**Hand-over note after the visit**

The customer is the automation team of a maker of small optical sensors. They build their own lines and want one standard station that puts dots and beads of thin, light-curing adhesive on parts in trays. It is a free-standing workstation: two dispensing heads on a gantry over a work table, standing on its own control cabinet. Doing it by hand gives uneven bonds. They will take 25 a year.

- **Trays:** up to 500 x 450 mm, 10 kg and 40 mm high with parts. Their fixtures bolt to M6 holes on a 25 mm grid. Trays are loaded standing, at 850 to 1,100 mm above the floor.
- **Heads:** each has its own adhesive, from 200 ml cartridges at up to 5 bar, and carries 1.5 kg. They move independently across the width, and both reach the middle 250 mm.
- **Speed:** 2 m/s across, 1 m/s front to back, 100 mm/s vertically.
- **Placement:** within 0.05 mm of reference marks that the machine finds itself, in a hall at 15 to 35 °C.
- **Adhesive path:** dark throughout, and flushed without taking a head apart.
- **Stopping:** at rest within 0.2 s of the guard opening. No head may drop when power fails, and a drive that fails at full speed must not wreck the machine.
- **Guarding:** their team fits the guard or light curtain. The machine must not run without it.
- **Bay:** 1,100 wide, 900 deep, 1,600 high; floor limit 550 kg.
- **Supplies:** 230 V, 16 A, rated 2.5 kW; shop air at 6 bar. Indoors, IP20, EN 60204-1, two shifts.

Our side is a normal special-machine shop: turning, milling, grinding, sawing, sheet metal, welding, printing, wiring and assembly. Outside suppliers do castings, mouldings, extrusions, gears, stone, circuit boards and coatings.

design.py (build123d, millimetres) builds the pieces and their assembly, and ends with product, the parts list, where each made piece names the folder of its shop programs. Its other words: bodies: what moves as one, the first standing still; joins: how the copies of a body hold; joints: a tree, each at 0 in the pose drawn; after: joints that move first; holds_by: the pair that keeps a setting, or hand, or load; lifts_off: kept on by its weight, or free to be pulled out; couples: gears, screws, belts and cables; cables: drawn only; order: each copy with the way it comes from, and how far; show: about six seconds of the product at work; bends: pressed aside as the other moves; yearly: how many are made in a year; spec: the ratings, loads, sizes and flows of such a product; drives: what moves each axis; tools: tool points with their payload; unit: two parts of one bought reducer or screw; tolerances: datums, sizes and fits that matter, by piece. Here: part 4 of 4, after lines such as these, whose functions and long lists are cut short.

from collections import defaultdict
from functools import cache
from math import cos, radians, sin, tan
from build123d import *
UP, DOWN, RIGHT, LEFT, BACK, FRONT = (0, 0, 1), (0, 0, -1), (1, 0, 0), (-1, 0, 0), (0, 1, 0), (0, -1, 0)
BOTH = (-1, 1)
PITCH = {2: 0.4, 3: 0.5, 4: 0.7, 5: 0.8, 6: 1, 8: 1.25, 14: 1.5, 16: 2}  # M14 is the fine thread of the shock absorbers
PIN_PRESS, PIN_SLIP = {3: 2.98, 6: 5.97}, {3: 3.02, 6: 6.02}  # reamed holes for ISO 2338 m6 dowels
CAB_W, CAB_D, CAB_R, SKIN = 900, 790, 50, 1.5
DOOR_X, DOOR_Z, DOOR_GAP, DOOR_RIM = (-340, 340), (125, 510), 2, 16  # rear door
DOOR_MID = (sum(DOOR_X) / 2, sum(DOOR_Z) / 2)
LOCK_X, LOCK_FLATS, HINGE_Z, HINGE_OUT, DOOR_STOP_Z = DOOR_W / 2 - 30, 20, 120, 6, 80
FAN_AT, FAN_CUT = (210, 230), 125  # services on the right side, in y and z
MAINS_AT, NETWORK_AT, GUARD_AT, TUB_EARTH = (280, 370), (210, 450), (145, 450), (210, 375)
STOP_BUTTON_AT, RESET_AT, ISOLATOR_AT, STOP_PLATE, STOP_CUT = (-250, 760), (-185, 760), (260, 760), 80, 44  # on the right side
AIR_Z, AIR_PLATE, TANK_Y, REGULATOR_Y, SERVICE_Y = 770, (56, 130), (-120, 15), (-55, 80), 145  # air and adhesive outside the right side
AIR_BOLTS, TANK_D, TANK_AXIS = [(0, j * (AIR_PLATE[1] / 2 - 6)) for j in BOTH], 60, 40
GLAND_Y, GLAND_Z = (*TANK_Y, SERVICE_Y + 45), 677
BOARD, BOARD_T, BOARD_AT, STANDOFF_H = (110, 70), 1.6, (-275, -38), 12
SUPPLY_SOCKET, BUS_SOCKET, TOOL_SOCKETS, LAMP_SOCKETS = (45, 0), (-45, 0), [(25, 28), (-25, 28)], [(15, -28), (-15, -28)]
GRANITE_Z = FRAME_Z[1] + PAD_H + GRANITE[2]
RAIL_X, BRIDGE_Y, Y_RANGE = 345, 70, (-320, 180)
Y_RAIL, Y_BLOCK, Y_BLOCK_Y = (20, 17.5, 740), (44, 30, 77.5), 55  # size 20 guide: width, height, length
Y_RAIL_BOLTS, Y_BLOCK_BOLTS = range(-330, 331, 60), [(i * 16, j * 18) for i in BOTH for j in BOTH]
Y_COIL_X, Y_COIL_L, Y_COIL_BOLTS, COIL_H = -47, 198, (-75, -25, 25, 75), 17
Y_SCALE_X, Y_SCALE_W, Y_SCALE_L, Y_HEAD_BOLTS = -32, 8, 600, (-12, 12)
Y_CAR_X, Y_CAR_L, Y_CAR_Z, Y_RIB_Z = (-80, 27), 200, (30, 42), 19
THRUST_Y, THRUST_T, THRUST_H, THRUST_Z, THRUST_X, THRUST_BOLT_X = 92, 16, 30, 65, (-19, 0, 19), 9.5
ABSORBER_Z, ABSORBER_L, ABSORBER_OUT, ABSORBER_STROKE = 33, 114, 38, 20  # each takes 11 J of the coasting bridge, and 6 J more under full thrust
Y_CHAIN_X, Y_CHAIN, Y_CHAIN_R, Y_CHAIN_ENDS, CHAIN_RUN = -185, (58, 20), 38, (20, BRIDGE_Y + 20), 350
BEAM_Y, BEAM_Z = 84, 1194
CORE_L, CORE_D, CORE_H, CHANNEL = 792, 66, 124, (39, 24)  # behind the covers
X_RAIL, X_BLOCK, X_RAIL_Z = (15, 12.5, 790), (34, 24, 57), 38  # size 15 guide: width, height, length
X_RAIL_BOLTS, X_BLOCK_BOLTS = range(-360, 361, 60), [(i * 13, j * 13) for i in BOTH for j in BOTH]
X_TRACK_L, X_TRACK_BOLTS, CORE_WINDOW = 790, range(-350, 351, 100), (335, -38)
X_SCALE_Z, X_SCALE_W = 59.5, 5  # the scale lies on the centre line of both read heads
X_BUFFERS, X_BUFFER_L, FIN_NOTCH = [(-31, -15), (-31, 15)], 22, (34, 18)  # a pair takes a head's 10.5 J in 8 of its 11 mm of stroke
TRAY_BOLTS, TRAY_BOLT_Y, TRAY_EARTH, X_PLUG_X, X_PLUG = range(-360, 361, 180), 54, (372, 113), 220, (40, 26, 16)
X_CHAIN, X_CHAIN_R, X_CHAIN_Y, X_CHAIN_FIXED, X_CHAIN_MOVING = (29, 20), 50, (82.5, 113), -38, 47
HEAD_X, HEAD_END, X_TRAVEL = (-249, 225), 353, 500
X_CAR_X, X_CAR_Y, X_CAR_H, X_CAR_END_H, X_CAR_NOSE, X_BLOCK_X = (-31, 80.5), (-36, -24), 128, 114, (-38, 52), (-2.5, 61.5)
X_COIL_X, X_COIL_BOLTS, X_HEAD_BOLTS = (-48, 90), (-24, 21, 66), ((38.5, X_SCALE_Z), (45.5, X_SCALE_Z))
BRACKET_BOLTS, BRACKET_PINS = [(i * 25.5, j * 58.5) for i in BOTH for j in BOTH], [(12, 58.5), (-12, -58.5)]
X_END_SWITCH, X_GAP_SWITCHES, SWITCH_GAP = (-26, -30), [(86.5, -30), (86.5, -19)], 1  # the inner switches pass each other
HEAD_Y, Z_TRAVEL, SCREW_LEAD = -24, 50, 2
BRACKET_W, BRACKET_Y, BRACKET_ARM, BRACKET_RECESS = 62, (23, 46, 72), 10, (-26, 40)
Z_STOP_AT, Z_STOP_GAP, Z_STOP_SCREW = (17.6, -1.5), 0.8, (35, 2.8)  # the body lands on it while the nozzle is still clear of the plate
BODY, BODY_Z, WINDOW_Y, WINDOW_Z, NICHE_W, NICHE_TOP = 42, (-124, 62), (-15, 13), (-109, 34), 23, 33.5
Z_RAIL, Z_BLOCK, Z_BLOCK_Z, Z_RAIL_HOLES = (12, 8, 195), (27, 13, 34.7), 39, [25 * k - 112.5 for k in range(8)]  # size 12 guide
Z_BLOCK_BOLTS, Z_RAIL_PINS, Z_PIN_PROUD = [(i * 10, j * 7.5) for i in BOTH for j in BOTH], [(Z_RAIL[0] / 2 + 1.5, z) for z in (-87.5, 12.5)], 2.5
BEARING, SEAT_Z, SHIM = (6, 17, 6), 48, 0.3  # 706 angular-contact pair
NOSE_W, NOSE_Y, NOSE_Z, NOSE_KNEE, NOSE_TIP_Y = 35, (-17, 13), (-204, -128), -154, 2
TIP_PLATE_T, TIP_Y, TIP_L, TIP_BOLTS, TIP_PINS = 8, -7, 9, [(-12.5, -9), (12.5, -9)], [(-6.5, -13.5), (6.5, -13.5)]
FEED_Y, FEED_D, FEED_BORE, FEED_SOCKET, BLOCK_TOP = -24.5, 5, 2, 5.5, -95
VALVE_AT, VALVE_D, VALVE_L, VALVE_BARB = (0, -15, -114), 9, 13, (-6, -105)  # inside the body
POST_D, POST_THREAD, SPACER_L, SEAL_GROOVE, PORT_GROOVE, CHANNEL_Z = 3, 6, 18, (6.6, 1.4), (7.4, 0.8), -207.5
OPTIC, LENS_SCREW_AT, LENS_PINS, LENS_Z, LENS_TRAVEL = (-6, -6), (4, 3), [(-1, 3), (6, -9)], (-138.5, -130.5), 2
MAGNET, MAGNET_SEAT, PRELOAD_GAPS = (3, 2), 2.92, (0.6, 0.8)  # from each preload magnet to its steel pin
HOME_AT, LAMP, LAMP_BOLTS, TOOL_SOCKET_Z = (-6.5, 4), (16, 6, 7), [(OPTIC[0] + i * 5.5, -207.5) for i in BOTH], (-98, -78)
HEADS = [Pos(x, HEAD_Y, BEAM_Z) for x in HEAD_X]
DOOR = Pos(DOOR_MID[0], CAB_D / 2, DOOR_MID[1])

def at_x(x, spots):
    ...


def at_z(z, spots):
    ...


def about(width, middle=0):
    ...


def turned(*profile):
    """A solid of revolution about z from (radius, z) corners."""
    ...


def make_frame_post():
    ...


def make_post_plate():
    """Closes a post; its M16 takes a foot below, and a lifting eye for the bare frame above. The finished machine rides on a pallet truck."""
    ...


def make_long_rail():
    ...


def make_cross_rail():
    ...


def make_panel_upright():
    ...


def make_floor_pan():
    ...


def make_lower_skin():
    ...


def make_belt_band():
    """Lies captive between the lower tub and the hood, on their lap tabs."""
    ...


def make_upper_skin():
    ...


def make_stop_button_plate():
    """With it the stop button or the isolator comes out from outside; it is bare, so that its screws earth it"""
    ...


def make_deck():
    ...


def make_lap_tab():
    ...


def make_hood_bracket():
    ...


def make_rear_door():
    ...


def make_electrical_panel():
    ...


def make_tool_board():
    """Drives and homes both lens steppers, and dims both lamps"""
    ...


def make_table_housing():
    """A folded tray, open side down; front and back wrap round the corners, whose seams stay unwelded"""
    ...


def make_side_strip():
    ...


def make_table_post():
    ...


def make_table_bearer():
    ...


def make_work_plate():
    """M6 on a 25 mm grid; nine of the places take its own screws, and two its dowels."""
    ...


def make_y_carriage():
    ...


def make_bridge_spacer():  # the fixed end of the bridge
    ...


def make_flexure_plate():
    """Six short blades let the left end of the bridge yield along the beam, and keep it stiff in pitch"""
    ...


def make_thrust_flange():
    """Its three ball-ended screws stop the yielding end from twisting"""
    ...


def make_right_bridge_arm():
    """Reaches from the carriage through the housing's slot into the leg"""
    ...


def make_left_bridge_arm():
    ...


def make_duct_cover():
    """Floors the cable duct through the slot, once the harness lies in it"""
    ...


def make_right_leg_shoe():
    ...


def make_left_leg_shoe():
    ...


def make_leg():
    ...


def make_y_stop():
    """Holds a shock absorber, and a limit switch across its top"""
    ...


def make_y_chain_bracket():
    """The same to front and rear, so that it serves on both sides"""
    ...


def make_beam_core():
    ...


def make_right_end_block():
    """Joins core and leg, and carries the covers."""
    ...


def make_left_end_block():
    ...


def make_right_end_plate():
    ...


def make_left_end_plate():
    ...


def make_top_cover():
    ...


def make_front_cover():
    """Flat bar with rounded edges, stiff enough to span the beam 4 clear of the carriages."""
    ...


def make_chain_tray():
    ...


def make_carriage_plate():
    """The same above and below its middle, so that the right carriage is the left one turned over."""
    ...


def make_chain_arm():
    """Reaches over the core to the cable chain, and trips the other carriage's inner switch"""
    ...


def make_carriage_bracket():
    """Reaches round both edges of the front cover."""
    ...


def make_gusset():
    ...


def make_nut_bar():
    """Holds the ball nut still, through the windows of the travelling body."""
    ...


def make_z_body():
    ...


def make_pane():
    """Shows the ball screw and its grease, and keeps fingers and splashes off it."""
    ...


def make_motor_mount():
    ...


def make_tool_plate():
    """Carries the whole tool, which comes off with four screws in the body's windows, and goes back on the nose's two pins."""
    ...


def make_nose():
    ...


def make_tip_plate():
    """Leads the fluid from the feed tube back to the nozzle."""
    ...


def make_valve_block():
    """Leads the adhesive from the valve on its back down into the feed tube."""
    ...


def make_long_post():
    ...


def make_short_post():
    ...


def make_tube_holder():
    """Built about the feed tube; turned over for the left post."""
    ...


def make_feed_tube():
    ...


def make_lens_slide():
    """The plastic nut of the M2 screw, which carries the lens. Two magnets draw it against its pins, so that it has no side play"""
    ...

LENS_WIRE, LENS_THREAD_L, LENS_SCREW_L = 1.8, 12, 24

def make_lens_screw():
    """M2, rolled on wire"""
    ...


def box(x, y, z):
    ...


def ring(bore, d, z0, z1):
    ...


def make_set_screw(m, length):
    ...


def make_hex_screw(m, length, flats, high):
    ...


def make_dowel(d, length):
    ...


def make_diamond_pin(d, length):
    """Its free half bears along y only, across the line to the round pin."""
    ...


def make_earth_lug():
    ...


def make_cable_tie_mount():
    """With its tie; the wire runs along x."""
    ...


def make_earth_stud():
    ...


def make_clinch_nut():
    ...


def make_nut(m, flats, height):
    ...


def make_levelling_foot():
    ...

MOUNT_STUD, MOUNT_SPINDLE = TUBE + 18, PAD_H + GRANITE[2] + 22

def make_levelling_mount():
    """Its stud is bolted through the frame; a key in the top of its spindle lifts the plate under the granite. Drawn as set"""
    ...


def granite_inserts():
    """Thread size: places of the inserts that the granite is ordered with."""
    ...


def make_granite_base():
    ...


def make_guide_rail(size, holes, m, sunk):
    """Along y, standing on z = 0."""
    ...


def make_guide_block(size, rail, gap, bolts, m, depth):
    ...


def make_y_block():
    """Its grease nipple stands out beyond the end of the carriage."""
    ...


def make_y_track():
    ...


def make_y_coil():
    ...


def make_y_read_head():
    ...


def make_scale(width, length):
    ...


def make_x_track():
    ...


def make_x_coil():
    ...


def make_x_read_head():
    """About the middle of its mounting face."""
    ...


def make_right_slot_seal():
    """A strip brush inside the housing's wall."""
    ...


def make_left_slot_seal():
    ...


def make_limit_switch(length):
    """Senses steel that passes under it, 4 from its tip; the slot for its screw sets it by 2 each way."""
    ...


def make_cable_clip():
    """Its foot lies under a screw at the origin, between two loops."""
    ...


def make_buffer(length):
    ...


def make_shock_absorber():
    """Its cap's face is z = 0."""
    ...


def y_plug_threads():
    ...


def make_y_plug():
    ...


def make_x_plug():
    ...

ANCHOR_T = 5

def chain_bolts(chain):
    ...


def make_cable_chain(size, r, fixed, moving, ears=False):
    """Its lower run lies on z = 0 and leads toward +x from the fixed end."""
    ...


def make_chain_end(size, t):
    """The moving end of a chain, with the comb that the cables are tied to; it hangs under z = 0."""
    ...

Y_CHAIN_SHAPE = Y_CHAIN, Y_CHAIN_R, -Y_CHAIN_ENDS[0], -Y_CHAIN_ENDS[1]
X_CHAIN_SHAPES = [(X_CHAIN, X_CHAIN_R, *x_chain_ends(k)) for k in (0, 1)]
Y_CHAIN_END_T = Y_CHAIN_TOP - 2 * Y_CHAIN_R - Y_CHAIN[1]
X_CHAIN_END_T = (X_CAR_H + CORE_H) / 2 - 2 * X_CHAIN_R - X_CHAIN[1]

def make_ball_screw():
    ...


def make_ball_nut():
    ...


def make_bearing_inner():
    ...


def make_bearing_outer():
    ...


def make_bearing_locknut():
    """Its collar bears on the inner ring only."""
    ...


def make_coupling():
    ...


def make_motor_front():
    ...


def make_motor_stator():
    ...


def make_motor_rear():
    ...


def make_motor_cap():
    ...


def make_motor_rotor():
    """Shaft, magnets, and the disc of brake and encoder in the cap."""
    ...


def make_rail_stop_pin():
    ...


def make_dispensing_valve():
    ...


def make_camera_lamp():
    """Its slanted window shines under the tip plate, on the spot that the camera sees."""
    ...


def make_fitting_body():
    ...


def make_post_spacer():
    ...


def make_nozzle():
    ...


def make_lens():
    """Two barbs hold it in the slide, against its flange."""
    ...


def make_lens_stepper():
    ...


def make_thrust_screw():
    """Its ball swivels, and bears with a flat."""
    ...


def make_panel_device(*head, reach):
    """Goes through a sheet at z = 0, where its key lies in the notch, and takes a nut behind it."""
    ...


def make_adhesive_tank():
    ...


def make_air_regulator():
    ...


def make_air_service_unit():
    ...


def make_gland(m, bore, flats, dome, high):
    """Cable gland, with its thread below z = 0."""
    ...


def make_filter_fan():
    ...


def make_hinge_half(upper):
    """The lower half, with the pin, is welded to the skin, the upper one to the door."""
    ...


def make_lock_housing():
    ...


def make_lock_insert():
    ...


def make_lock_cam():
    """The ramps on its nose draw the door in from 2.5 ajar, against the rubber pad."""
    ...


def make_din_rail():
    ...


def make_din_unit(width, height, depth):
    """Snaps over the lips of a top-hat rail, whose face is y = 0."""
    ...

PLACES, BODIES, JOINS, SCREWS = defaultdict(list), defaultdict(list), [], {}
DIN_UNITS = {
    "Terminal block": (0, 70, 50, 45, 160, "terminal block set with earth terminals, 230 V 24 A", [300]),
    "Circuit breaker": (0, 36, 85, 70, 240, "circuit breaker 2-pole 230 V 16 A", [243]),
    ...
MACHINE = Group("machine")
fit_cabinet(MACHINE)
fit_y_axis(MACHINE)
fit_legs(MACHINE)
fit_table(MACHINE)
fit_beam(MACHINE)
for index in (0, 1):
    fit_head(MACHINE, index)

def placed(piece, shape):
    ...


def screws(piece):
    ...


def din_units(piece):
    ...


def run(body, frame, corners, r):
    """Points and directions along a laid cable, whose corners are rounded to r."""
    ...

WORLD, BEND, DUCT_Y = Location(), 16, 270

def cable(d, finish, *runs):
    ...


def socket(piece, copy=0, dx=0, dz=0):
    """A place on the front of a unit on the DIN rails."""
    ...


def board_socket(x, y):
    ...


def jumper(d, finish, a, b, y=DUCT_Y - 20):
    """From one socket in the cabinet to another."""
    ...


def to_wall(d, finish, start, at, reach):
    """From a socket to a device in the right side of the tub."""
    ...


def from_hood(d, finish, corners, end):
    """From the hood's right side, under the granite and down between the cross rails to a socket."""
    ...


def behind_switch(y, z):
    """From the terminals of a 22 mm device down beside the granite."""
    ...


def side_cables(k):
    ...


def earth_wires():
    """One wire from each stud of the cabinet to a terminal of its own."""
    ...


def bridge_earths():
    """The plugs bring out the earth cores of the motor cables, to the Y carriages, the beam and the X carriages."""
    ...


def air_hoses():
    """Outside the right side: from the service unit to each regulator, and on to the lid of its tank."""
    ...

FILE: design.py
def cabinet_cables():
    wall, at, mains, power, signal = CAB_W / 2, socket, "black rubber", "red rubber", "grey rubber"
    (y, z), inlet, coil = MAINS_AT, at("Terminal block", dx=-10), CAB_W / 2 + 36
    cord = run("base", WORLD, [(wall + 130, y, 4.5), (wall + 70, y, 4.5), (wall + 70, y, z), (inlet.X, y, z), (inlet.X, y, inlet.Z), inlet], 28)
    logic = at("Motion controller", dz=-40), at("IO module", dz=-30), at("Safety relay", dz=10), board_socket(*SUPPLY_SOCKET)
    return [
        cable(8, mains, cord),
        *[from_hood(6, mains, behind_switch(ISOLATOR_AT[0] + 6 * j, ISOLATOR_AT[1]), end) for j, end in zip(BOTH, (at("Terminal block", dx=-25), at("Circuit breaker", dz=20)))],
        jumper(6, mains, at("Circuit breaker", dz=-20), at("Mains filter", dz=-20)),
        jumper(6, mains, at("Mains filter", dz=20), at("Contactor", 1, dz=20)),
        jumper(6, mains, at("Contactor", 1, dz=-20), at("Contactor", 0, dz=-20)),
        *[jumper(6, mains, at("Contactor", 0, dx=10 * k, dz=20), at("Motor supply", k, dz=-35)) for k in (0, 1)],
        jumper(6, mains, at("Contactor", 0, dx=-10, dz=20), at("Z supply", dz=-35)),
        jumper(6, mains, at("Mains filter"), at("Logic supply", dz=-35)),
        *[jumper(6, power, at("Motor supply", k, dz=35 - 10 * k), at("Braking resistor", dx=10, dz=35 - 10 * k)) for k in (0, 1)],
        jumper(8, power, at("Braking resistor", dz=-40), at("Drive breaker", dz=-20)),
        *[jumper(6, power, at("Drive breaker", dx=dx, dz=20), at("Servo drive", k, dz=45)) for k, dx in enumerate((-27, 27, -9, 9))],
        jumper(6, power, at("Z supply", dz=35), at("Z breaker", dz=-20)),
        *[jumper(5, power, at("Z breaker", dx=9 * i, dz=20), at("Motion controller", dx=20 * i, dz=-32)) for i in BOTH],
        *[jumper(4, signal, at("Motion controller", dx=-30 + 8 * k, dz=30), at("Servo drive", k, dz=20)) for k in range(4)],
        *[jumper(4, signal, at("Safety relay", dz=-5 * k), at("Servo drive", k, dz=-45)) for k in range(4)],
        *[jumper(4, signal, at("Safety relay", dz=-30), at("Contactor", k)) for k in (0, 1)],
        jumper(4, power, at("Logic supply", dz=35), at("Circuit protector", dz=28)),
        *[jumper(4, power, at("Circuit protector", dz=16 - 10 * k), end) for k, end in enumerate(logic)],
        to_wall(4, power, at("Circuit protector", dz=-24), (FAN_AT[0] - 60, FAN_AT[1]), 60),
        jumper(4, signal, at("Safety relay", dz=-22), at("Motion controller", dx=35, dz=-40)),
        jumper(4, signal, at("Motion controller", dx=-35), at("IO module", dx=20)),
        to_wall(4, signal, at("Motion controller", dx=35), NETWORK_AT, 25),
        jumper(4, signal, at("IO module", dx=-10, dz=-10), at("Serial terminal", dz=-10)),
        jumper(4, signal, at("Serial terminal", dz=20), board_socket(*BUS_SOCKET)),
        *[jumper(4, signal, at("IO module", dx=-20, dz=-20 - 8 * k), at("Tool terminal", k, dz=-18)) for k in (0, 1)],
        *[jumper(4, signal, at("Motion controller", dx=-10 * k, dz=10), at("Tool terminal", k, dz=-9)) for k in (0, 1)],
        *[jumper(4, signal, board_socket(*sockets[k]), at("Tool terminal", k, dz=dz)) for k in (0, 1) for sockets, dz in ((TOOL_SOCKETS, 9), (LAMP_SOCKETS, 0))],
        from_hood(4, "yellow rubber", behind_switch(*STOP_BUTTON_AT), at("Safety relay", dz=25)),
        from_hood(4, "yellow rubber", behind_switch(*RESET_AT), at("Safety relay", dz=32)),
        to_wall(4, "yellow rubber", at("Safety relay", dz=18), GUARD_AT, 25),
        from_hood(4, signal, at_x(coil, [(SERVICE_Y + 11, AIR_Z + 44), (GLAND_Y[2], AIR_Z + 44), (GLAND_Y[2], GLAND_Z)]), at("Safety relay", dz=-35)),
    ]


# ==== The list of pieces

AL, AL_SHEET, EXTRUDED, ACETAL = "aluminium 6061-T6", "aluminium 5052-H32", "aluminium 6063-T6", "acetal (POM)"
STEEL, SHEET, GALVANISED, TEMPERED_BAR = "mild steel S235", "steel DC01", "galvanised steel DX51D", "alloy steel 42CrMo4"
INOX, STAINLESS, ACRYLIC = "stainless steel 304", "stainless steel 303", "acrylic"
SILVER, BLACK, BLACK_PAINT, WHITE, FRAME_PAINT = "aluminium", "#1d1f21 anodised", "#1d1f21 paint", "#f1f2f1 paint", "light grey paint"
MADE = {
    (STEEL, FRAME_PAINT): ["Frame post", "Post plate", "Long rail", "Cross rail", "Panel upright"],
    (SHEET, WHITE): ["Floor pan", "Lower skin", "Upper skin", "Deck", "Lap tab", "Hood bracket", "Rear door"],
    (SHEET, "#adb1b1 paint"): ["Belt band"],
    (GALVANISED, "zinc steel"): ["Electrical panel", "Y chain bracket", "Stop button plate"],
    (INOX, "stainless steel"): ["Table housing", "Feed tube", "Lens screw", "Long post", "Short post", "Duct cover"],
    (TEMPERED_BAR, "blackened steel"): ["Flexure plate"],
    (TEMPERED_BAR, "nickel"): ["Left bridge arm", "Right bridge arm"],
    (AL, SILVER): ["Side strip", "Table post", "Table bearer", "Y carriage", "Bridge spacer", "Thrust flange", "Y stop", "Leg", "Left leg shoe", "Right leg shoe",
                   "Left end block", "Right end block", "Left end plate", "Right end plate", "Front cover"],
    (EXTRUDED, BLACK): ["Beam core"],
    (AL_SHEET, SILVER): ["Top cover", "Chain tray"],
    (SHEET, BLACK_PAINT): ["Chain arm"],
    (AL, "#55595b anodised"): ["Work plate"],
    (AL, BLACK): ["Carriage plate", "Carriage bracket", "Gusset", "Nut bar", "Z body", "Motor mount", "Tool plate", "Nose", "Tip plate", "Valve block", "Tube holder"],
    (ACETAL, "black plastic"): ["Lens slide"],
    (ACRYLIC, "#6a8db8 clear plastic"): ["Pane"],
    ("FR4", "green"): ["Tool board"],
}


def thread(male, d, spots, way, depth, pitch=None):
    """Threads that start at the spots and run against way."""
    return [{"male": male, "d": d, "pitch": pitch or PITCH[d], "from": list(spot), "to": list(Vector(spot) - Vector(way) * depth)} for spot in spots]


def bought(name, material, finish, grams, threads=None):
    return {"bought": name, "material": material, "finish": finish, "grams": grams, **({"threads": threads} if threads else {})}


def chain_threads(size, x, way, depth):
    return thread(False, 4, [(x, v, 0) for v in chain_bolts(size)], way, depth)


ORIGIN = [(0, 0, 0)]
Y_CHAIN_NAME, X_CHAIN_NAME = (f"cable chain {w} x {h}, radius {r}, with end brackets and brass inserts" for (w, h), r in ((Y_CHAIN, Y_CHAIN_R), (X_CHAIN, X_CHAIN_R)))
Y_MOTOR, X_MOTOR = (f"ironless linear motor, {rated} N continuous, {peak} N peak, 72 V, with temperature sensor" for rated, peak in ((87, 300), (58, 200)))
Z_MOTOR = "NEMA 17 servo motor 24 V 60 W, 0.2 N m, 3000 rpm, with brake 0.4 N m, absolute encoder and drive"
BALL_SCREW, LENS_MOTOR = "ground ball screw 8 x 2, ISO class 1, preloaded nut with wipers", "stepper motor 8 mm, 5 V 0.5 W, 20 steps, hollow shaft"
BEARING_NAME, HINGE, LOCK = "angular-contact ball bearing 706, 6 x 17 x 6", "weld-on lift-off hinge 60 mm", "quarter-turn lock, double bit, with detent"
FITTING = "bored-through push-in cartridge fitting for 5 mm tube"
RAIL_STOP = "end stop for size 12 rail: steel pin in a polyurethane collar"
BOUGHT = {
    "Levelling foot": bought("levelling foot 100 x M16", "stainless steel 304", "stainless steel", 750, thread(True, 16, [(0, 0, 100)], UP, 68)),
    "Foot nut": {"bought": "ISO4032 M16"},
    "Levelling mount": bought("bolt-on levelling mount 58 x 35 for 5 kN, sets 4 each way from above, stud M12, spindle M16, damping plate of 8 kN/mm", STEEL, "blackened steel", 940,
                              thread(True, 12, [(0, 0, -MOUNT_STUD)], DOWN, 30, 1.75) + thread(True, 16, [(0, 0, MOUNT_SPINDLE)], UP, 40)),
    "Washer M12": {"bought": "ISO7089 M12"},
    "Nut M12": {"bought": "ISO4032 M12"},
    "Washer M16": {"bought": "ISO7089 M16"},
    "Hinge pin half": bought(HINGE, STEEL, WHITE, 45),
    "Hinge eye half": bought(HINGE, STEEL, WHITE, 35),
    "Lock housing": bought(LOCK, "zinc", "chrome", 35, thread(True, 22, ORIGIN, UP, 16, 1.5)),
    "Lock insert": bought(LOCK, "zinc", "chrome", 15, thread(False, 5, [(0, 0, -19)], DOWN, 13)),
    "Lock cam": bought("ramped cam for quarter-turn lock, 45 mm", STEEL, "zinc steel", 35),
    "Door pad": {"bought": "FOOT 10x2"},
    "Locknut M22": bought("locknut M22 x 1.5", "brass C360", "nickel", 9, thread(False, 22, ORIGIN, DOWN, 5, 1.5)),
    "Locknut M16": bought("locknut M16 x 1.5", "brass C360", "nickel", 5, thread(False, 16, ORIGIN, DOWN, 4, 1.5)),
    "Locknut M14": bought("locknut M14 x 1.5", STEEL, "blackened steel", 7, thread(False, 14, ORIGIN, DOWN, 6)),
    "Locknut M12": bought("locknut M12 x 1.5", "brass C360", "nickel", 2, thread(False, 12, ORIGIN, DOWN, 3, 1.5)),
    "Filter fan": bought("filter fan 24 V 5 W with finger guard, cut-out 125 x 125", "ABS V0", "light grey plastic", 420),
    "Main isolator": bought("main isolator switch 2-pole 230 V 25 A, lockable, 22 mm with key and yellow front", "PA6-GF30 V0", "red plastic", 90, thread(True, 22, ORIGIN, UP, 45, 1.5)),
    "Emergency stop button": bought("emergency stop button, two contacts, 22 mm, with yellow collar", "PA6-GF30 V0", "red plastic", 50, thread(True, 22, ORIGIN, UP, 45, 1.5)),
    "Network socket": bought("RJ45 panel socket, 22 mm", "PA6", "black plastic", 20, thread(True, 22, ORIGIN, UP, 25, 1.5)),
    "Reset button": bought("push button 24 V, blue, 22 mm", "PA6-GF30 V0", "blue plastic", 35, thread(True, 22, ORIGIN, UP, 45, 1.5)),
    "Guard socket": bought("8-pin M12 panel socket 24 V for a light curtain or guard switch, 22 mm", "PA6", "black plastic", 20, thread(True, 22, ORIGIN, UP, 25, 1.5)),
    "Mains gland": {"bought": "GLAND M16"},
    "Hose gland": {"bought": "GLAND M12"},
    "Air service unit": bought("air service unit on its bracket: coupling for 6 bar shop air, filter with drain, 24 V 2 W dump valve with silencer", "aluminium A380", "light grey paint", 380),
    "Air regulator": bought("precision air regulator 0.1 to 5 bar with gauge, on its bracket", "aluminium A380", "light grey paint", 330),
    "Adhesive tank": bought("pressure tank for a 200 ml adhesive cartridge, 7 bar, with relief valve and bottom outlet, on its bracket", AL, BLACK, 520),
    "Standoff": {"bought": f"STANDOFF M3x{STANDOFF_H}"},
    "Clinch nut M4": {"bought": "CLINCH M4"},
    "Earth stud": {"bought": "STUD M4x12"},
    "Cable tie mount": bought("self-adhesive cable tie mount 19 x 19, with tie", "PA6", "white plastic", 1),
    "Nut M4": {"bought": "ISO4032 M4"},
    "DIN rail": bought("DIN rail 35 x 7.5, 700 long", STEEL, "zinc steel", 245),
    "End bracket": bought("screw-clamped end bracket for DIN rail, 10 wide", "PA6", "grey plastic", 12),
    **{piece: bought(f"DIN-rail {name}", "PC-ABS V0", "grey plastic", grams) for piece, (*_, grams, name, _) in DIN_UNITS.items()},
    "Granite base": bought("granite surface plate 750 x 750 x 125, DIN 876 grade 00, with stainless inserts", "granite", "#3a3c3e stone", 208000,
                           [t for m, spots in granite_inserts().items() for t in thread(False, m, at_z(0, spots), UP, 3 * m)]),
    "Y rail": bought("profile rail size 20, 740 long", "bearing steel 100Cr6", "steel", 1640),
    "Y block": bought("profile rail block size 20, preloaded, with wipers and grease nipple", "bearing steel 100Cr6", "steel", 300, thread(False, 5, at_z(Y_BLOCK[1], Y_BLOCK_BOLTS), UP, 8)),
    "X rail": bought("profile rail size 15, 790 long", "bearing steel 100Cr6", "steel", 990),
    "X block": bought("profile rail block size 15, preloaded, with wipers", "bearing steel 100Cr6", "steel", 150, thread(False, 4, at_z(X_BLOCK[1], X_BLOCK_BOLTS), UP, 6.5)),
    "Z rail": bought("miniature profile rail size 12, 195 long", "stainless steel 420", "steel", 127),
    "Z block": bought("miniature profile rail block size 12, preloaded", "stainless steel 420", "steel", 34, thread(False, 3, at_z(Z_BLOCK[1], Z_BLOCK_BOLTS), UP, 4)),
    "Rail stop pin": bought(RAIL_STOP, "stainless steel 420", "steel", 1.4),
    "Rail stop": bought(RAIL_STOP, "TPU", "black rubber", 0.4),
    "Y magnet track": bought(f"magnet track 750 long for {Y_MOTOR}", STEEL, "nickel", 3590),
    "Y coil": bought(Y_MOTOR, "copper in epoxy", "black plastic", 240, thread(False, 4, [(Y_COIL_X, y, Y_RIB_Z) for y in Y_COIL_BOLTS], UP, 9)),
    "X magnet track": bought(f"magnet track 790 long for {X_MOTOR}", STEEL, "nickel", 3800, thread(False, 4, [(x, CHANNEL[0], 0) for x in X_TRACK_BOLTS], BACK, 9.5)),
    "X coil": bought(X_MOTOR, "copper in epoxy", "black plastic", 162, thread(False, 4, [(x, X_CAR_Y[1], 0) for x in X_COIL_BOLTS], FRONT, 8)),
    "Y scale": bought("absolute steel encoder scale, 600 long", "stainless steel 304", "stainless steel", 43),
    "X scale": bought("absolute steel encoder scale, 5 wide, 790 long", "stainless steel 304", "stainless steel", 36),
    "Y read head": bought("absolute linear encoder read head 5 V, 1 nm", "zinc", "dark grey paint", 18, thread(False, 3, [(Y_SCALE_X, y, Y_RIB_Z) for y in Y_HEAD_BOLTS], UP, 8)),
    "X read head": bought("miniature absolute linear encoder read head 5 V, 1 nm", "zinc", "dark grey paint", 10, thread(False, 3, [(x, 0, 0) for x in about(7)], FRONT, 7)),
    **{f"{hand} slot seal": bought("self-adhesive strip brush, 738 long, with soft elastomer bristles 27 long", "TPE", "#a9abad rubber", 60) for hand in ("Left", "Right")},
    "Limit switch": bought("inductive limit switch 8 x 8 x 30, two-wire 24 V, senses 2.5 mm from its side", "PBT-GF30", "dark grey plastic", 6),
    "Gap switch": bought("inductive limit switch 8 x 8 x 40, two-wire 24 V, senses 2.5 mm from its side", "PBT-GF30", "dark grey plastic", 8),
    "Switch washer": bought("thick washer DIN 7349, 3.2 x 9 x 1", STEEL, "zinc steel", 0.4),
    "Cable clip": bought("rubber-lined steel double cable clip, for M3", STEEL, "black rubber", 3),
    "Sensor junction box": bought("sensor junction box 24 V, five ports", "PA6", "black plastic", 20),
    "Y plug": bought("hybrid bulkhead plug with socket, keyed, 72 V 15 A, 60 ways", "PBT-GF30 V0", "dark grey plastic", 45, thread(False, 4, y_plug_threads(), LEFT, 7)),
    "X plug": bought("hybrid plug with socket, keyed, 72 V 10 A, 48 ways", "PBT-GF30 V0", "dark grey plastic", 35, thread(False, 4, [(u, 0, 0) for u in about(X_PLUG[0] - 12)], DOWN, 5.5)),
    "Shock absorber": bought("self-compensating hydraulic shock absorber M14 x 1.5, stroke 20, 25 J", STEEL, "blackened steel", 95, thread(True, 14, [(0, 0, -9 - ABSORBER_STROKE)], UP, ABSORBER_L - ABSORBER_STROKE - 9)),
    "X buffer": bought("polyurethane buffer 15 x 22, 90 Shore A, with M4 stud", "TPU", "black rubber", 8, thread(True, 4, ORIGIN, UP, 5.5)),
    "Y cable chain": bought(Y_CHAIN_NAME, "PA6", "black plastic", 180),
    "Y chain end": bought(Y_CHAIN_NAME, "PA6", "black plastic", 8, chain_threads(Y_CHAIN, 0, UP, Y_CHAIN_END_T)),
    **{f"{hand} X cable chain": bought(X_CHAIN_NAME, "PA6", "black plastic", 110, chain_threads(X_CHAIN, X_CHAIN_FIXED + 20, DOWN, ANCHOR_T)) for hand in ("Left", "Right")},
    "X chain end": bought(X_CHAIN_NAME, "PA6", "black plastic", 6, chain_threads(X_CHAIN, 0, UP, X_CHAIN_END_T)),
    "Thrust screw": bought("ball-ended thrust screw M6 x 18, flat-faced ball, with thread lock", "bearing steel 100Cr6", "blackened steel", 3, thread(True, 6, ORIGIN, UP, THRUST_T)),
    "Carbide pad": {"bought": "tungsten carbide pad 6 x 2", "material": "carbide", "finish": "steel"},
    "Dowel 6x16": {"bought": "ISO2338 6x16"},
    "Dowel 3x10": {"bought": "ISO2338 3x10"},
    "Diamond pin": bought("diamond locating pin 3 x 10", "bearing steel 100Cr6", "steel", 0.45),
    "Diamond pin 3x16": bought("diamond locating pin 3 x 16", "bearing steel 100Cr6", "steel", 0.7),
    "O-ring 5x1": {"bought": "ORING 5x1", "material": "rubber FKM"},
    "Bearing shim": bought("peelable shim 14 x 17, set to 0.3 at assembly", INOX, "stainless steel", 0.15),
    "Earth lug": bought("ring lug M4 for the earth wire, with captive serrated lock washer", "copper", "tin", 2),
    "Dowel 3x16": {"bought": "ISO2338 3x16"},
    "Channel plug": {"bought": "ISO4026 M3x3", "material": "stainless steel 316", "finish": "stainless steel"},
    "Set screw M3x4": {"bought": "ISO4026 M3x4"},
    "Stop screw": {"bought": f"ISO4017 M4x{Z_STOP_SCREW[0]}", "finish": "blackened steel"},
    "Ball screw": bought(BALL_SCREW, "bearing steel 100Cr6", "steel", 50, thread(True, 6, [(0, 0, SEAT_Z + 18)], UP, 7, 0.75)),
    "Ball nut": bought(BALL_SCREW, "bearing steel 100Cr6", "steel", 22),
    "Bearing inner ring": bought(BEARING_NAME, "bearing steel 100Cr6", "steel", 2.5),
    "Bearing outer ring": bought(BEARING_NAME, "bearing steel 100Cr6", "steel", 3.5),
    "Bearing locknut": bought("bearing locknut M6 x 0.75, with locking screw", "steel C45", "blackened steel", 3, thread(False, 6, ORIGIN, DOWN, 5.5, 0.75)),
    "Bellows coupling": bought("bellows coupling 16 x 23 with clamp hubs 4 and 5, 0.5 N m", "stainless steel 304", "stainless steel", 10),
    "Z motor front flange": bought(Z_MOTOR, "aluminium A380", SILVER, 45),
    "Z motor stator": bought(Z_MOTOR, "electrical steel M400-50A", BLACK_PAINT, 230),
    "Z motor rear flange": bought(Z_MOTOR, "aluminium A380", SILVER, 40),
    "Z motor cap": bought(Z_MOTOR, "aluminium A380", "#2b2e30 paint", 95),
    "Z motor rotor": bought(Z_MOTOR, "steel C45", "steel", 90),
    "Lens stepper": bought(LENS_MOTOR, STEEL, "nickel", 1.6),
    "Lens stepper rotor": bought(LENS_MOTOR, STEEL, "steel", 0.5),
    "Lens": bought("lens f 10 mm in a barbed 5 mm barrel", "glass", "black plastic", 0.4),
    "Camera module": bought("USB camera module 9 x 9, 5 V 0.5 W", "PC", "black plastic", 1),
    "Camera lamp": bought("LED bar lamp 16 x 6, red, 24 V 0.5 W", AL, BLACK, 2),
    "Home sensor": bought("Hall sensor 4 x 12, 5 V, two-wire, switches at 40 mT", "PBT-GF30", "black plastic", 0.5),
    "Home magnet": {"bought": "MAGNET 3x2"},
    "Preload magnet": {"bought": "MAGNET 3x2"},
    "Tool socket": bought("junction block 24 V with a keyed 16-way plug and five small sockets", "PA6", "black plastic", 5),
    "Dispensing valve": bought("micro dispensing solenoid valve 2/2, normally shut, 24 V 1 W, 7 bar, 1 ms, M5 outlet and barb for 4 x 2.5 hose", "stainless steel 316", "stainless steel", 5, thread(True, 5, ORIGIN, BACK, 4)),
    "Push-in fitting": bought(FITTING, "brass C360", "nickel", 5),
    "Fitting collar": bought(FITTING, "acetal (POM)", "#1e6fe0 plastic", 0.3),
    "Post spacer": bought("round spacer 5 x 18, M3 male and female", STAINLESS, "stainless steel", 3, thread(True, 3, ORIGIN, DOWN, 10) + thread(False, 3, [(0, 0, -SPACER_L)], DOWN, POST_THREAD)),
    "Nozzle": bought("dispensing nozzle M3, bore 0.5, with a PTFE seal in its shoulder", STAINLESS, "blackened steel", 1, thread(True, 3, ORIGIN, DOWN, 3.5)),
    **{piece: {"bought": f"{standard} M{m}x{length}", "finish": "stainless steel" if piece.startswith("Stainless") else "blackened steel"} for piece, (standard, m, length) in SCREWS.items()},
}

LEAD_SCREW = {
    "Lens screw": {"threads": thread(True, 2, ORIGIN, DOWN, LENS_THREAD_L)},
    "Lens slide": {"threads": thread(False, 2, [(*LENS_SCREW_AT, LENS_Z[1])], UP, LENS_Z[1] - LENS_Z[0])},
}
X_RANGES = [(-HEAD_END - HEAD_X[0], X_TRAVEL - HEAD_END - HEAD_X[0]), (HEAD_END - X_TRAVEL - HEAD_X[1], HEAD_END - HEAD_X[1])]
TIP_Z = NOSE_Z[0] - TIP_PLATE_T - TIP_L


def on_head(k, *spot):
    return list(HEADS[k].position + Vector(*spot))


def head_joints(k):
    """The heads share one track: each has its whole range with the other parked. The controller keeps them apart; past that, the switches cut the drive and the buffers stop it."""
    n = k + 1
    return [
        {"name": f"X{n}", "type": "slide", "on": "bridge", "moves": f"carriage {n}", "at": [HEAD_X[k], BEAM_Y, BEAM_Z], "axis": RIGHT, "range": X_RANGES[k], "after": {f"X{2 - k}": X_RANGES[1 - k][1 - k]}},
        {"name": f"Z{n}", "type": "slide", "on": f"carriage {n}", "moves": f"head {n}", "at": on_head(k, 0, BODY / 2, 0), "axis": UP, "range": [0, Z_TRAVEL]},
        {"name": f"Z{n} screw", "type": "hinge", "on": f"head {n}", "moves": f"Z screw {n}", "at": on_head(k, 0, 0, SEAT_Z + BEARING[2]), "axis": UP},
        {"name": f"Lens {n}", "type": "slide", "on": f"head {n}", "moves": f"lens {n}", "at": on_head(k, *LENS_PINS[0], LENS_Z[0]), "axis": UP, "range": [-LENS_TRAVEL, LENS_TRAVEL]},
        {"name": f"Lens {n} screw", "type": "hinge", "on": f"head {n}", "moves": f"lens screw {n}", "at": on_head(k, *LENS_SCREW_AT, BODY_Z[0] + 5), "axis": UP},
    ]


if __name__ == "__main__":
    assembly = Compound(children=[
        *placed("Floor pan", make_floor_pan()),  # Floor pan
        *placed("Lower skin", make_lower_skin()),  # Lower skin
        *placed("Lap tab", make_lap_tab()),  # Lap tab
        *placed("Door pad", turned((0, -2), (4.2, -2), (5, 0), (0, 0))),  # Door pad
        *placed("Rear door", make_rear_door()),  # Rear door
        *placed("Hinge pin half", make_hinge_half(False)),  # Hinge pin half
        *placed("Hinge eye half", make_hinge_half(True)),  # Hinge eye half
        *placed("Earth stud", make_earth_stud()),  # Earth stud
        *placed("Earth lug", make_earth_lug()),  # Earth lug
        *placed("Nut M4", make_nut(4, 7, 3.2)),  # Nut M4
        *placed("Cable tie mount", make_cable_tie_mount()),  # Cable tie mount
        *placed("Post plate", make_post_plate()),  # Post plate
        *placed("Frame post", make_frame_post()),  # Frame post
        *placed("Long rail", make_long_rail()),  # Long rail
        *placed("Cross rail", make_cross_rail()),  # Cross rail
        *placed("Panel upright", make_panel_upright()),  # Panel upright
        *placed("Electrical panel", make_electrical_panel()),  # Electrical panel
        *placed("Standoff", ring(3, 4.2, 0, STANDOFF_H)),  # Standoff
        *placed("Clinch nut M4", make_clinch_nut()),  # Clinch nut M4
        *placed("DIN rail", make_din_rail()),  # DIN rail
        *placed("Tool board", make_tool_board()),  # Tool board
        *din_units("Terminal block"),  # Terminal block
        *din_units("Circuit breaker"),  # Circuit breaker
        *din_units("Mains filter"),  # Mains filter
        *din_units("Contactor"),  # Contactor
        *din_units("Safety relay"),  # Safety relay
        *din_units("Logic supply"),  # Logic supply
        *din_units("Circuit protector"),  # Circuit protector
        *din_units("Z supply"),  # Z supply
        *din_units("Z breaker"),  # Z breaker
        *din_units("Serial terminal"),  # Serial terminal
        *din_units("Tool terminal"),  # Tool terminal
        *din_units("Drive breaker"),  # Drive breaker
        *din_units("Motor supply"),  # Motor supply
        *din_units("Braking resistor"),  # Braking resistor
        *din_units("Servo drive"),  # Servo drive
        *din_units("Motion controller"),  # Motion controller
        *din_units("IO module"),  # IO module
        *placed("End bracket", make_din_unit(10, 45, 35)),  # End bracket
        *placed("Levelling mount", make_levelling_mount()),  # Levelling mount
        *placed("Washer M12", ring(13, 24, 0, 2.5)),  # Washer M12
        *placed("Nut M12", make_nut(12, 18, 10.8)),  # Nut M12
        *placed("Levelling foot", make_levelling_foot()),  # Levelling foot
        *placed("Foot nut", make_nut(16, 24, 14.8)),  # Foot nut
        *placed("Filter fan", make_filter_fan()),  # Filter fan
        *placed("Main isolator", make_panel_device((24, 0), (24, 12), (15, 12), (13, 30), reach=45)),  # Main isolator
        *placed("Locknut M22", make_nut(22, 27, 5)),  # Locknut M22
        *placed("Network socket", make_panel_device((14, 0), (14, 6), reach=25)),  # Network socket
        *placed("Guard socket", make_panel_device((14, 0), (14, 4), (6, 4), (6, 16), reach=25)),  # Guard socket
        *placed("Mains gland", make_gland(16, 8, 19, 21.2, 25)),  # Mains gland
        *placed("Locknut M16", make_nut(16, 20, 4)),  # Locknut M16
        *placed("Lock housing", make_lock_housing()),  # Lock housing
        *placed("Lock insert", make_lock_insert()),  # Lock insert
        *placed("Lock cam", make_lock_cam()),  # Lock cam
        *placed("Belt band", make_belt_band()),  # Belt band
        *placed("Upper skin", make_upper_skin()),  # Upper skin
        *placed("Hood bracket", make_hood_bracket()),  # Hood bracket
        *placed("Deck", make_deck()),  # Deck
        *placed("Side strip", make_side_strip()),  # Side strip
        *placed("Stop button plate", make_stop_button_plate()),  # Stop button plate
        *placed("Emergency stop button", make_panel_device((15, 0), (15, 14), (20, 16), (20, 24), (12, 30), reach=45)),  # Emergency stop button
        *placed("Reset button", make_panel_device((15, 0), (15, 9), (11, 9), (11, 11), reach=43.5)),  # Reset button
        *placed("Hose gland", make_gland(12, 4, 15, 16.7, 22)),  # Hose gland
        *placed("Locknut M12", make_nut(12, 15, 3)),  # Locknut M12
        *placed("Adhesive tank", make_adhesive_tank()),  # Adhesive tank
        *placed("Air regulator", make_air_regulator()),  # Air regulator
        *placed("Air service unit", make_air_service_unit()),  # Air service unit
        *placed("Washer M16", ring(17, 30, 0, 3)),  # Washer M16
        *placed("Granite base", make_granite_base()),  # Granite base
        *placed("Y rail", make_guide_rail(Y_RAIL, Y_RAIL_BOLTS, 5, 8.5)),  # Y rail
        *placed("Y magnet track", make_y_track()),  # Y magnet track
        *placed("Y scale", make_scale(Y_SCALE_W, Y_SCALE_L)),  # Y scale
        *placed("Y block", make_y_block()),  # Y block
        *placed("Y carriage", make_y_carriage()),  # Y carriage
        *placed("Y coil", make_y_coil()),  # Y coil
        *placed("Y read head", make_y_read_head()),  # Y read head
        *placed("Flexure plate", make_flexure_plate()),  # Flexure plate
        *placed("Y stop", make_y_stop()),  # Y stop
        *placed("Shock absorber", make_shock_absorber()),  # Shock absorber
        *placed("Locknut M14", make_nut(14, 19, 6)),  # Locknut M14
        *placed("Limit switch", make_limit_switch(30)),  # Limit switch
        *placed("Y chain end", make_chain_end(Y_CHAIN, Y_CHAIN_END_T)),  # Y chain end
        *placed("Y cable chain", make_cable_chain(*Y_CHAIN_SHAPE, ears=True)),  # Y cable chain
        *placed("Y chain bracket", make_y_chain_bracket()),  # Y chain bracket
        *placed("Y plug", make_y_plug()),  # Y plug
        *placed("Bridge spacer", make_bridge_spacer()),  # Bridge spacer
        *placed("Leg", make_leg()),  # Leg
        *placed("Left bridge arm", make_left_bridge_arm()),  # Left bridge arm
        *placed("Duct cover", make_duct_cover()),  # Duct cover
        *placed("Left leg shoe", make_left_leg_shoe()),  # Left leg shoe
        *placed("Dowel 6x16", make_dowel(6, 16)),  # Dowel 6x16
        *placed("Carbide pad", ring(0, 6, 0, 2)),  # Carbide pad
        *placed("Thrust flange", make_thrust_flange()),  # Thrust flange
        *placed("Thrust screw", make_thrust_screw()),  # Thrust screw
        *placed("Right bridge arm", make_right_bridge_arm()),  # Right bridge arm
        *placed("Right leg shoe", make_right_leg_shoe()),  # Right leg shoe
        *placed("Table post", make_table_post()),  # Table post
        *placed("Table bearer", make_table_bearer()),  # Table bearer
        *placed("Table housing", make_table_housing()),  # Table housing
        *placed("Left slot seal", make_left_slot_seal()),  # Left slot seal
        *placed("Right slot seal", make_right_slot_seal()),  # Right slot seal
        *placed("Work plate", make_work_plate()),  # Work plate
        *placed("Beam core", make_beam_core()),  # Beam core
        *placed("X magnet track", make_x_track()),  # X magnet track
        *placed("X rail", make_guide_rail(X_RAIL, X_RAIL_BOLTS, 4, 5.3)),  # X rail
        *placed("X scale", make_scale(X_SCALE_W, X_TRACK_L)),  # X scale
        *placed("X block", make_guide_block(X_BLOCK, X_RAIL, 4.5, X_BLOCK_BOLTS, 4, 6.5)),  # X block
        *placed("Left end block", make_left_end_block()),  # Left end block

        *placed("Left end plate", make_left_end_plate()),  # Left end plate
        *placed("Right end block", make_right_end_block()),  # Right end block
        *placed("Right end plate", make_right_end_plate()),  # Right end plate
        *placed("Chain tray", make_chain_tray()),  # Chain tray
        *placed("X plug", make_x_plug()),  # X plug
        *placed("X chain end", make_chain_end(X_CHAIN, X_CHAIN_END_T)),  # X chain end
        *placed("Left X cable chain", make_cable_chain(*X_CHAIN_SHAPES[0])),  # Left X cable chain
        *placed("Right X cable chain", make_cable_chain(*X_CHAIN_SHAPES[1])),  # Right X cable chain
        *placed("Carriage plate", make_carriage_plate()),  # Carriage plate
        *placed("X coil", make_x_coil()),  # X coil
        *placed("X read head", make_x_read_head()),  # X read head
        *placed("Dowel 3x10", make_dowel(3, 10)),  # Dowel 3x10
        *placed("Diamond pin", make_diamond_pin(3, 10)),  # Diamond pin
        *placed("Chain arm", make_chain_arm()),  # Chain arm
        *placed("Cable clip", make_cable_clip()),  # Cable clip
        *placed("Switch washer", ring(3.2, 9, 0, SWITCH_GAP)),  # Switch washer
        *placed("Gap switch", make_limit_switch(40)),  # Gap switch
        *placed("Sensor junction box", box(about(30), about(40), (0, 12))),  # Sensor junction box
        *placed("X buffer", make_buffer(X_BUFFER_L)),  # X buffer
        *placed("Front cover", make_front_cover()),  # Front cover
        *placed("Top cover", make_top_cover()),  # Top cover
        *placed("Z body", make_z_body()),  # Z body
        *placed("Tool socket", box(about(18), (-7, 0), TOOL_SOCKET_Z)),  # Tool socket
        *placed("Tool plate", make_tool_plate()),  # Tool plate
        *placed("Dowel 3x16", make_dowel(3, 16)),  # Dowel 3x16
        *placed("Lens slide", make_lens_slide()),  # Lens slide
        *placed("Lens", make_lens()),  # Lens
        *placed("Home magnet", ring(0, MAGNET[0], 0, MAGNET[1])),  # Home magnet
        *placed("Preload magnet", ring(0, MAGNET[0], 0, MAGNET[1])),  # Preload magnet
        *placed("Lens stepper", make_lens_stepper()),  # Lens stepper
        *placed("Lens stepper rotor", ring(LENS_WIRE + 0.04, 4, 1, 9)),  # Lens stepper rotor
        *placed("Lens screw", make_lens_screw()),  # Lens screw
        *placed("Camera module", box(about(9), about(9), (0, 5))),  # Camera module
        *placed("Home sensor", ring(0, 4, 0, 12)),  # Home sensor
        *placed("O-ring 5x1", Solid.make_torus(3, 0.5)),  # O-ring 5x1
        *placed("Valve block", make_valve_block()),  # Valve block
        *placed("Dispensing valve", make_dispensing_valve()),  # Dispensing valve
        *placed("Post spacer", make_post_spacer()),  # Post spacer
        *placed("Long post", make_long_post()),  # Long post
        *placed("Short post", make_short_post()),  # Short post
        *placed("Nose", make_nose()),  # Nose
        *placed("Diamond pin 3x16", make_diamond_pin(3, 16)),  # Diamond pin 3x16
        *placed("Feed tube", make_feed_tube()),  # Feed tube
        *placed("Tube holder", make_tube_holder()),  # Tube holder
        *placed("Push-in fitting", make_fitting_body()),  # Push-in fitting
        *placed("Fitting collar", ring(FEED_D + 0.1, 11, 8, 12)),  # Fitting collar
        *placed("Set screw M3x4", make_set_screw(3, 4)),  # Set screw M3x4
        *placed("Tip plate", make_tip_plate()),  # Tip plate
        *placed("Channel plug", make_set_screw(3, 3)),  # Channel plug
        *placed("Nozzle", make_nozzle()),  # Nozzle
        *placed("Camera lamp", make_camera_lamp()),  # Camera lamp
        *placed("Nut bar", make_nut_bar()),  # Nut bar
        *placed("Ball nut", make_ball_nut()),  # Ball nut
        *placed("Ball screw", make_ball_screw()),  # Ball screw
        *placed("Stop screw", make_hex_screw(4, Z_STOP_SCREW[0], 7, Z_STOP_SCREW[1])),  # Stop screw
        *placed("Pane", make_pane()),  # Pane
        *placed("Bearing inner ring", make_bearing_inner()),  # Bearing inner ring
        *placed("Bearing outer ring", make_bearing_outer()),  # Bearing outer ring
        *placed("Bearing locknut", make_bearing_locknut()),  # Bearing locknut
        *placed("Bearing shim", ring(14, BEARING[1] - 0.1, 0, SHIM)),  # Bearing shim
        *placed("Motor mount", make_motor_mount()),  # Motor mount
        *placed("Bellows coupling", make_coupling()),  # Bellows coupling
        *placed("Z motor rotor", make_motor_rotor()),  # Z motor rotor
        *placed("Z motor front flange", make_motor_front()),  # Z motor front flange
        *placed("Z motor stator", make_motor_stator()),  # Z motor stator
        *placed("Z motor rear flange", make_motor_rear()),  # Z motor rear flange
        *placed("Z motor cap", make_motor_cap()),  # Z motor cap
        *placed("Z rail", make_guide_rail(Z_RAIL, Z_RAIL_HOLES, 3, 4.5)),  # Z rail
        *placed("Z block", make_guide_block(Z_BLOCK, Z_RAIL, 3, Z_BLOCK_BOLTS, 3, 4)),  # Z block
        *placed("Rail stop pin", make_rail_stop_pin()),  # Rail stop pin
        *placed("Rail stop", ring(4, 11, 0, 3.5)),  # Rail stop
        *placed("Carriage bracket", make_carriage_bracket()),  # Carriage bracket
        *placed("Gusset", make_gusset()),  # Gusset
        *screws("Button screw M3x8, thread lock"),  # Button screw M3x8, thread lock
        *screws("Button screw M3x10, thread lock"),  # Button screw M3x10, thread lock
        *screws("Button screw M4x6, thread lock"),  # Button screw M4x6, thread lock
        *screws("Button screw M4x8, thread lock"),  # Button screw M4x8, thread lock
        *screws("Button screw M4x12, thread lock"),  # Button screw M4x12, thread lock
        *screws("Button screw M5x10, thread lock"),  # Button screw M5x10, thread lock
        *screws("Cap screw M2x6"),  # Cap screw M2x6
        *screws("Cap screw M2x10"),  # Cap screw M2x10
        *screws("Cap screw M3x10"),  # Cap screw M3x10
        *screws("Cap screw M3x12"),  # Cap screw M3x12
        *screws("Cap screw M3x25"),  # Cap screw M3x25
        *screws("Cap screw M3x30"),  # Cap screw M3x30
        *screws("Cap screw M3x70"),  # Cap screw M3x70
        *screws("Cap screw M4x12, thread lock"),  # Cap screw M4x12, thread lock
        *screws("Cap screw M4x16"),  # Cap screw M4x16
        *screws("Cap screw M4x20"),  # Cap screw M4x20
        *screws("Cap screw M4x25"),  # Cap screw M4x25
        *screws("Cap screw M4x50"),  # Cap screw M4x50
        *screws("Cap screw M5x12"),  # Cap screw M5x12
        *screws("Cap screw M5x16"),  # Cap screw M5x16
        *screws("Cap screw M5x20"),  # Cap screw M5x20
        *screws("Cap screw M5x40"),  # Cap screw M5x40
        *screws("Cap screw M6x40"),  # Cap screw M6x40
        *screws("Cap screw M8x30"),  # Cap screw M8x30
        *screws("Cap screw M8x100"),  # Cap screw M8x100
        *screws("Cap screw M8x140"),  # Cap screw M8x140
        *screws("Stainless button screw M3x10, thread lock"),  # Stainless button screw M3x10, thread lock
        *screws("Stainless cap screw M2x6"),  # Stainless cap screw M2x6
    ])

product = {
    "name": "Dual-head gantry workstation",
    "yearly": 25,
    "pieces": {**{piece: {"folder": piece.lower().replace(" ", "_"), "material": material, "finish": finish, **LEAD_SCREW.get(piece, {})} for (material, finish), pieces in MADE.items() for piece in pieces}, **BOUGHT},
    "bodies": dict(BODIES),
    "joins": JOINS,
    "joints": [
        {"name": "Y", "type": "slide", "on": "base", "moves": "bridge", "at": [0, BRIDGE_Y, GRANITE_Z + Y_RAIL[1]], "axis": BACK, "range": Y_RANGE},
        *head_joints(0),
        *head_joints(1),
        {"name": "door lock", "type": "hinge", "on": "door", "moves": "lock", "at": list((DOOR * Pos(LOCK_X, 0, 0)).position), "axis": BACK, "range": [0, 90], "holds_by": ["Lock housing-1", "Lock insert-1"]},
        {"name": "door", "type": "hinge", "on": "base", "moves": "door", "at": [DOOR_X[0] + DOOR_GAP / 2, CAB_D / 2 + HINGE_OUT, DOOR_MID[1]], "axis": UP, "range": [0, 180], "after": {"door lock": 90}, "lifts_off": True, "holds_by": "hand"},
    ],
    "couples": [couple for n in (1, 2) for couple in (
        {"follows": f"Z{n} screw", "drive": f"Z{n}", "ratio": 360 / SCREW_LEAD, "between": [f"Ball screw-{n}", f"Ball nut-{n}"], "unit": True},
        {"follows": f"Lens {n} screw", "drive": f"Lens {n}", "ratio": -360 / PITCH[2], "between": [f"Lens screw-{n}", f"Lens slide-{n}"]},
    )],
    "bends": [[f"{hand} slot seal-1", tongue] for n, hand in enumerate(("Left", "Right"), 1) for tongue in (f"{hand} bridge arm-1", f"Duct cover-{n}")] + [["Door pad-1", "Rear door-1"]],
    "drives": [
        {"joint": "Y", "by": ["Y magnet track-1", "Y coil-1"], "rated": 174, "peak": 600, "speed": 1000, "brake": False},
        *[{"joint": f"X{n}", "by": ["X magnet track-1", f"X coil-{n}"], "rated": 58, "peak": 200, "speed": 2000, "brake": False} for n in (1, 2)],
        *[{"joint": f"Z{n}", "by": [f"Z motor stator-{n}", f"Z motor rotor-{n}"], "rated": 500, "peak": 1000, "speed": 100, "brake": True} for n in (1, 2)],
        *[{"joint": f"Lens {n}", "by": [f"Lens stepper-{n}", f"Lens stepper rotor-{n}"], "rated": 0.5, "peak": 1, "speed": 1, "brake": False} for n in (1, 2)],
    ],
    "tools": [{"on": f"Nozzle-{k + 1}", "at": on_head(k, 0, TIP_Y, TIP_Z), "payload_kg": 1.5} for k in (0, 1)],
    # 230 V 16 A: gland, terminals, isolator, breaker, filter; then the logic supply and, through both contactors, the two 72 V supplies and the Z supply.
    # 72 V 26 A, 40 A for 4 s, motor supplies and braking chopper, a 6 A breaker each: servo drives 1, 2 (Y coils, 4.4 A, 15 A peak) and 3, 4 (X coils, 2.9 A, 10 A peak), orange cables.
    # 24 V 20 A, Z supply, an 8 A breaker each: the Z motors (3.5 A, 7 A peak, and 0.3 A for the brake), by the black cables from the controller's hybrid ports (supply, bus, safe torque off).
    # 24 V 10 A, logic supply, 4.5 A in use, a protector channel each: motion controller, IO module with serial terminal, safety relay with contactors and the drives' logic, tool board, fan.
    # Read heads: their servo drives, by the violet cables; X and Z switches join these in the junction boxes. Y switches: IO module, grey cables.
    # Each tool cable runs from its tool terminal to the head's tool socket. Dispensing valve (24 V 1 W): a time-stamped output of the IO module. Camera (5 V): a USB port of the controller.
    # Lens stepper (5 V 0.1 A), home sensor (5 V) and lamp (24 V 0.5 W): tool board, which the serial terminal commands by RS-485.
    # Air at 6 bar: service unit, a regulator for each head, its tank. Thin light-curing adhesive stays liquid in the dark hose and channels, and is flushed out from the tank.
    # Stop button, guard socket and reset button: safety relay, yellow cables. The tanks vent and the drives brake at once (0.07 s from full speed); after 0.3 s both contactors
    # and all torque drop, and the Z brakes close, until the reset is pressed. The machine is open; it runs only with the user's guard or light curtain plugged in.
    # Cores through the plugs, with a screen for each cable: Z motor 8, tool 14, X motor 6, X read head and switches 11; through the Y plug also Y read head 6 and Y motor 6.
    "cables": cabinet_cables() + earth_wires() + bridge_earths() + air_hoses() + side_cables(0) + side_cables(1),
    "tolerances": {
        piece: {"general": "ISO 2768-mK", "features": [{"at": [x, y, z], "d": d, "size": "H7", "position": 0.02} for x, z in BRACKET_PINS]}
        for piece, y, d in (("Carriage plate", X_CAR_Y[0] + 2, PIN_PRESS[3]), ("Carriage bracket", BRACKET_Y[2] - 2, PIN_SLIP[3]))
    },
    "order": MACHINE.steps,
    "show": [
        {"move": {"Z1": Z_TRAVEL, "Z2": Z_TRAVEL}, "seconds": 0.6},
        {"move": {"Y": -280, "X1": 20, "X2": -200, "Lens 1": 2, "Lens 2": 2}, "seconds": 1},
        {"move": {"Z1": 0, "Z2": 0, "Lens 1": -2, "Lens 2": -2}, "seconds": 0.6},
        {"move": {"X1": 260, "X2": 40}, "seconds": 1},
        {"move": {"Y": 120}, "seconds": 1},
        {"move": {"X1": 20, "X2": -200}, "seconds": 0.8},
        {"move": {"Z1": Z_TRAVEL, "Z2": Z_TRAVEL, "Lens 1": 0, "Lens 2": 0}, "seconds": 0.6},
        {"move": {"Y": 0, "X1": 0, "X2": 0}, "seconds": 0.8},
        {"move": {"Z1": 0, "Z2": 0}, "seconds": 0.6},
    ],
    "spec": {
        "size": [CAB_W + TANK_AXIS + TANK_D / 2, None, 1383], "grams": 435000, "volts": 230, "watts": 2500, "ip": 20,
        "flows": [{"of": "adhesive", "bar": 5, "in": on_head(k, 0, VALVE_BARB[0], VALVE_BARB[1] - 1), "out": on_head(k, 0, TIP_Y, TIP_Z + 1), "bore": 0.5} for k in (0, 1)],
    },
}
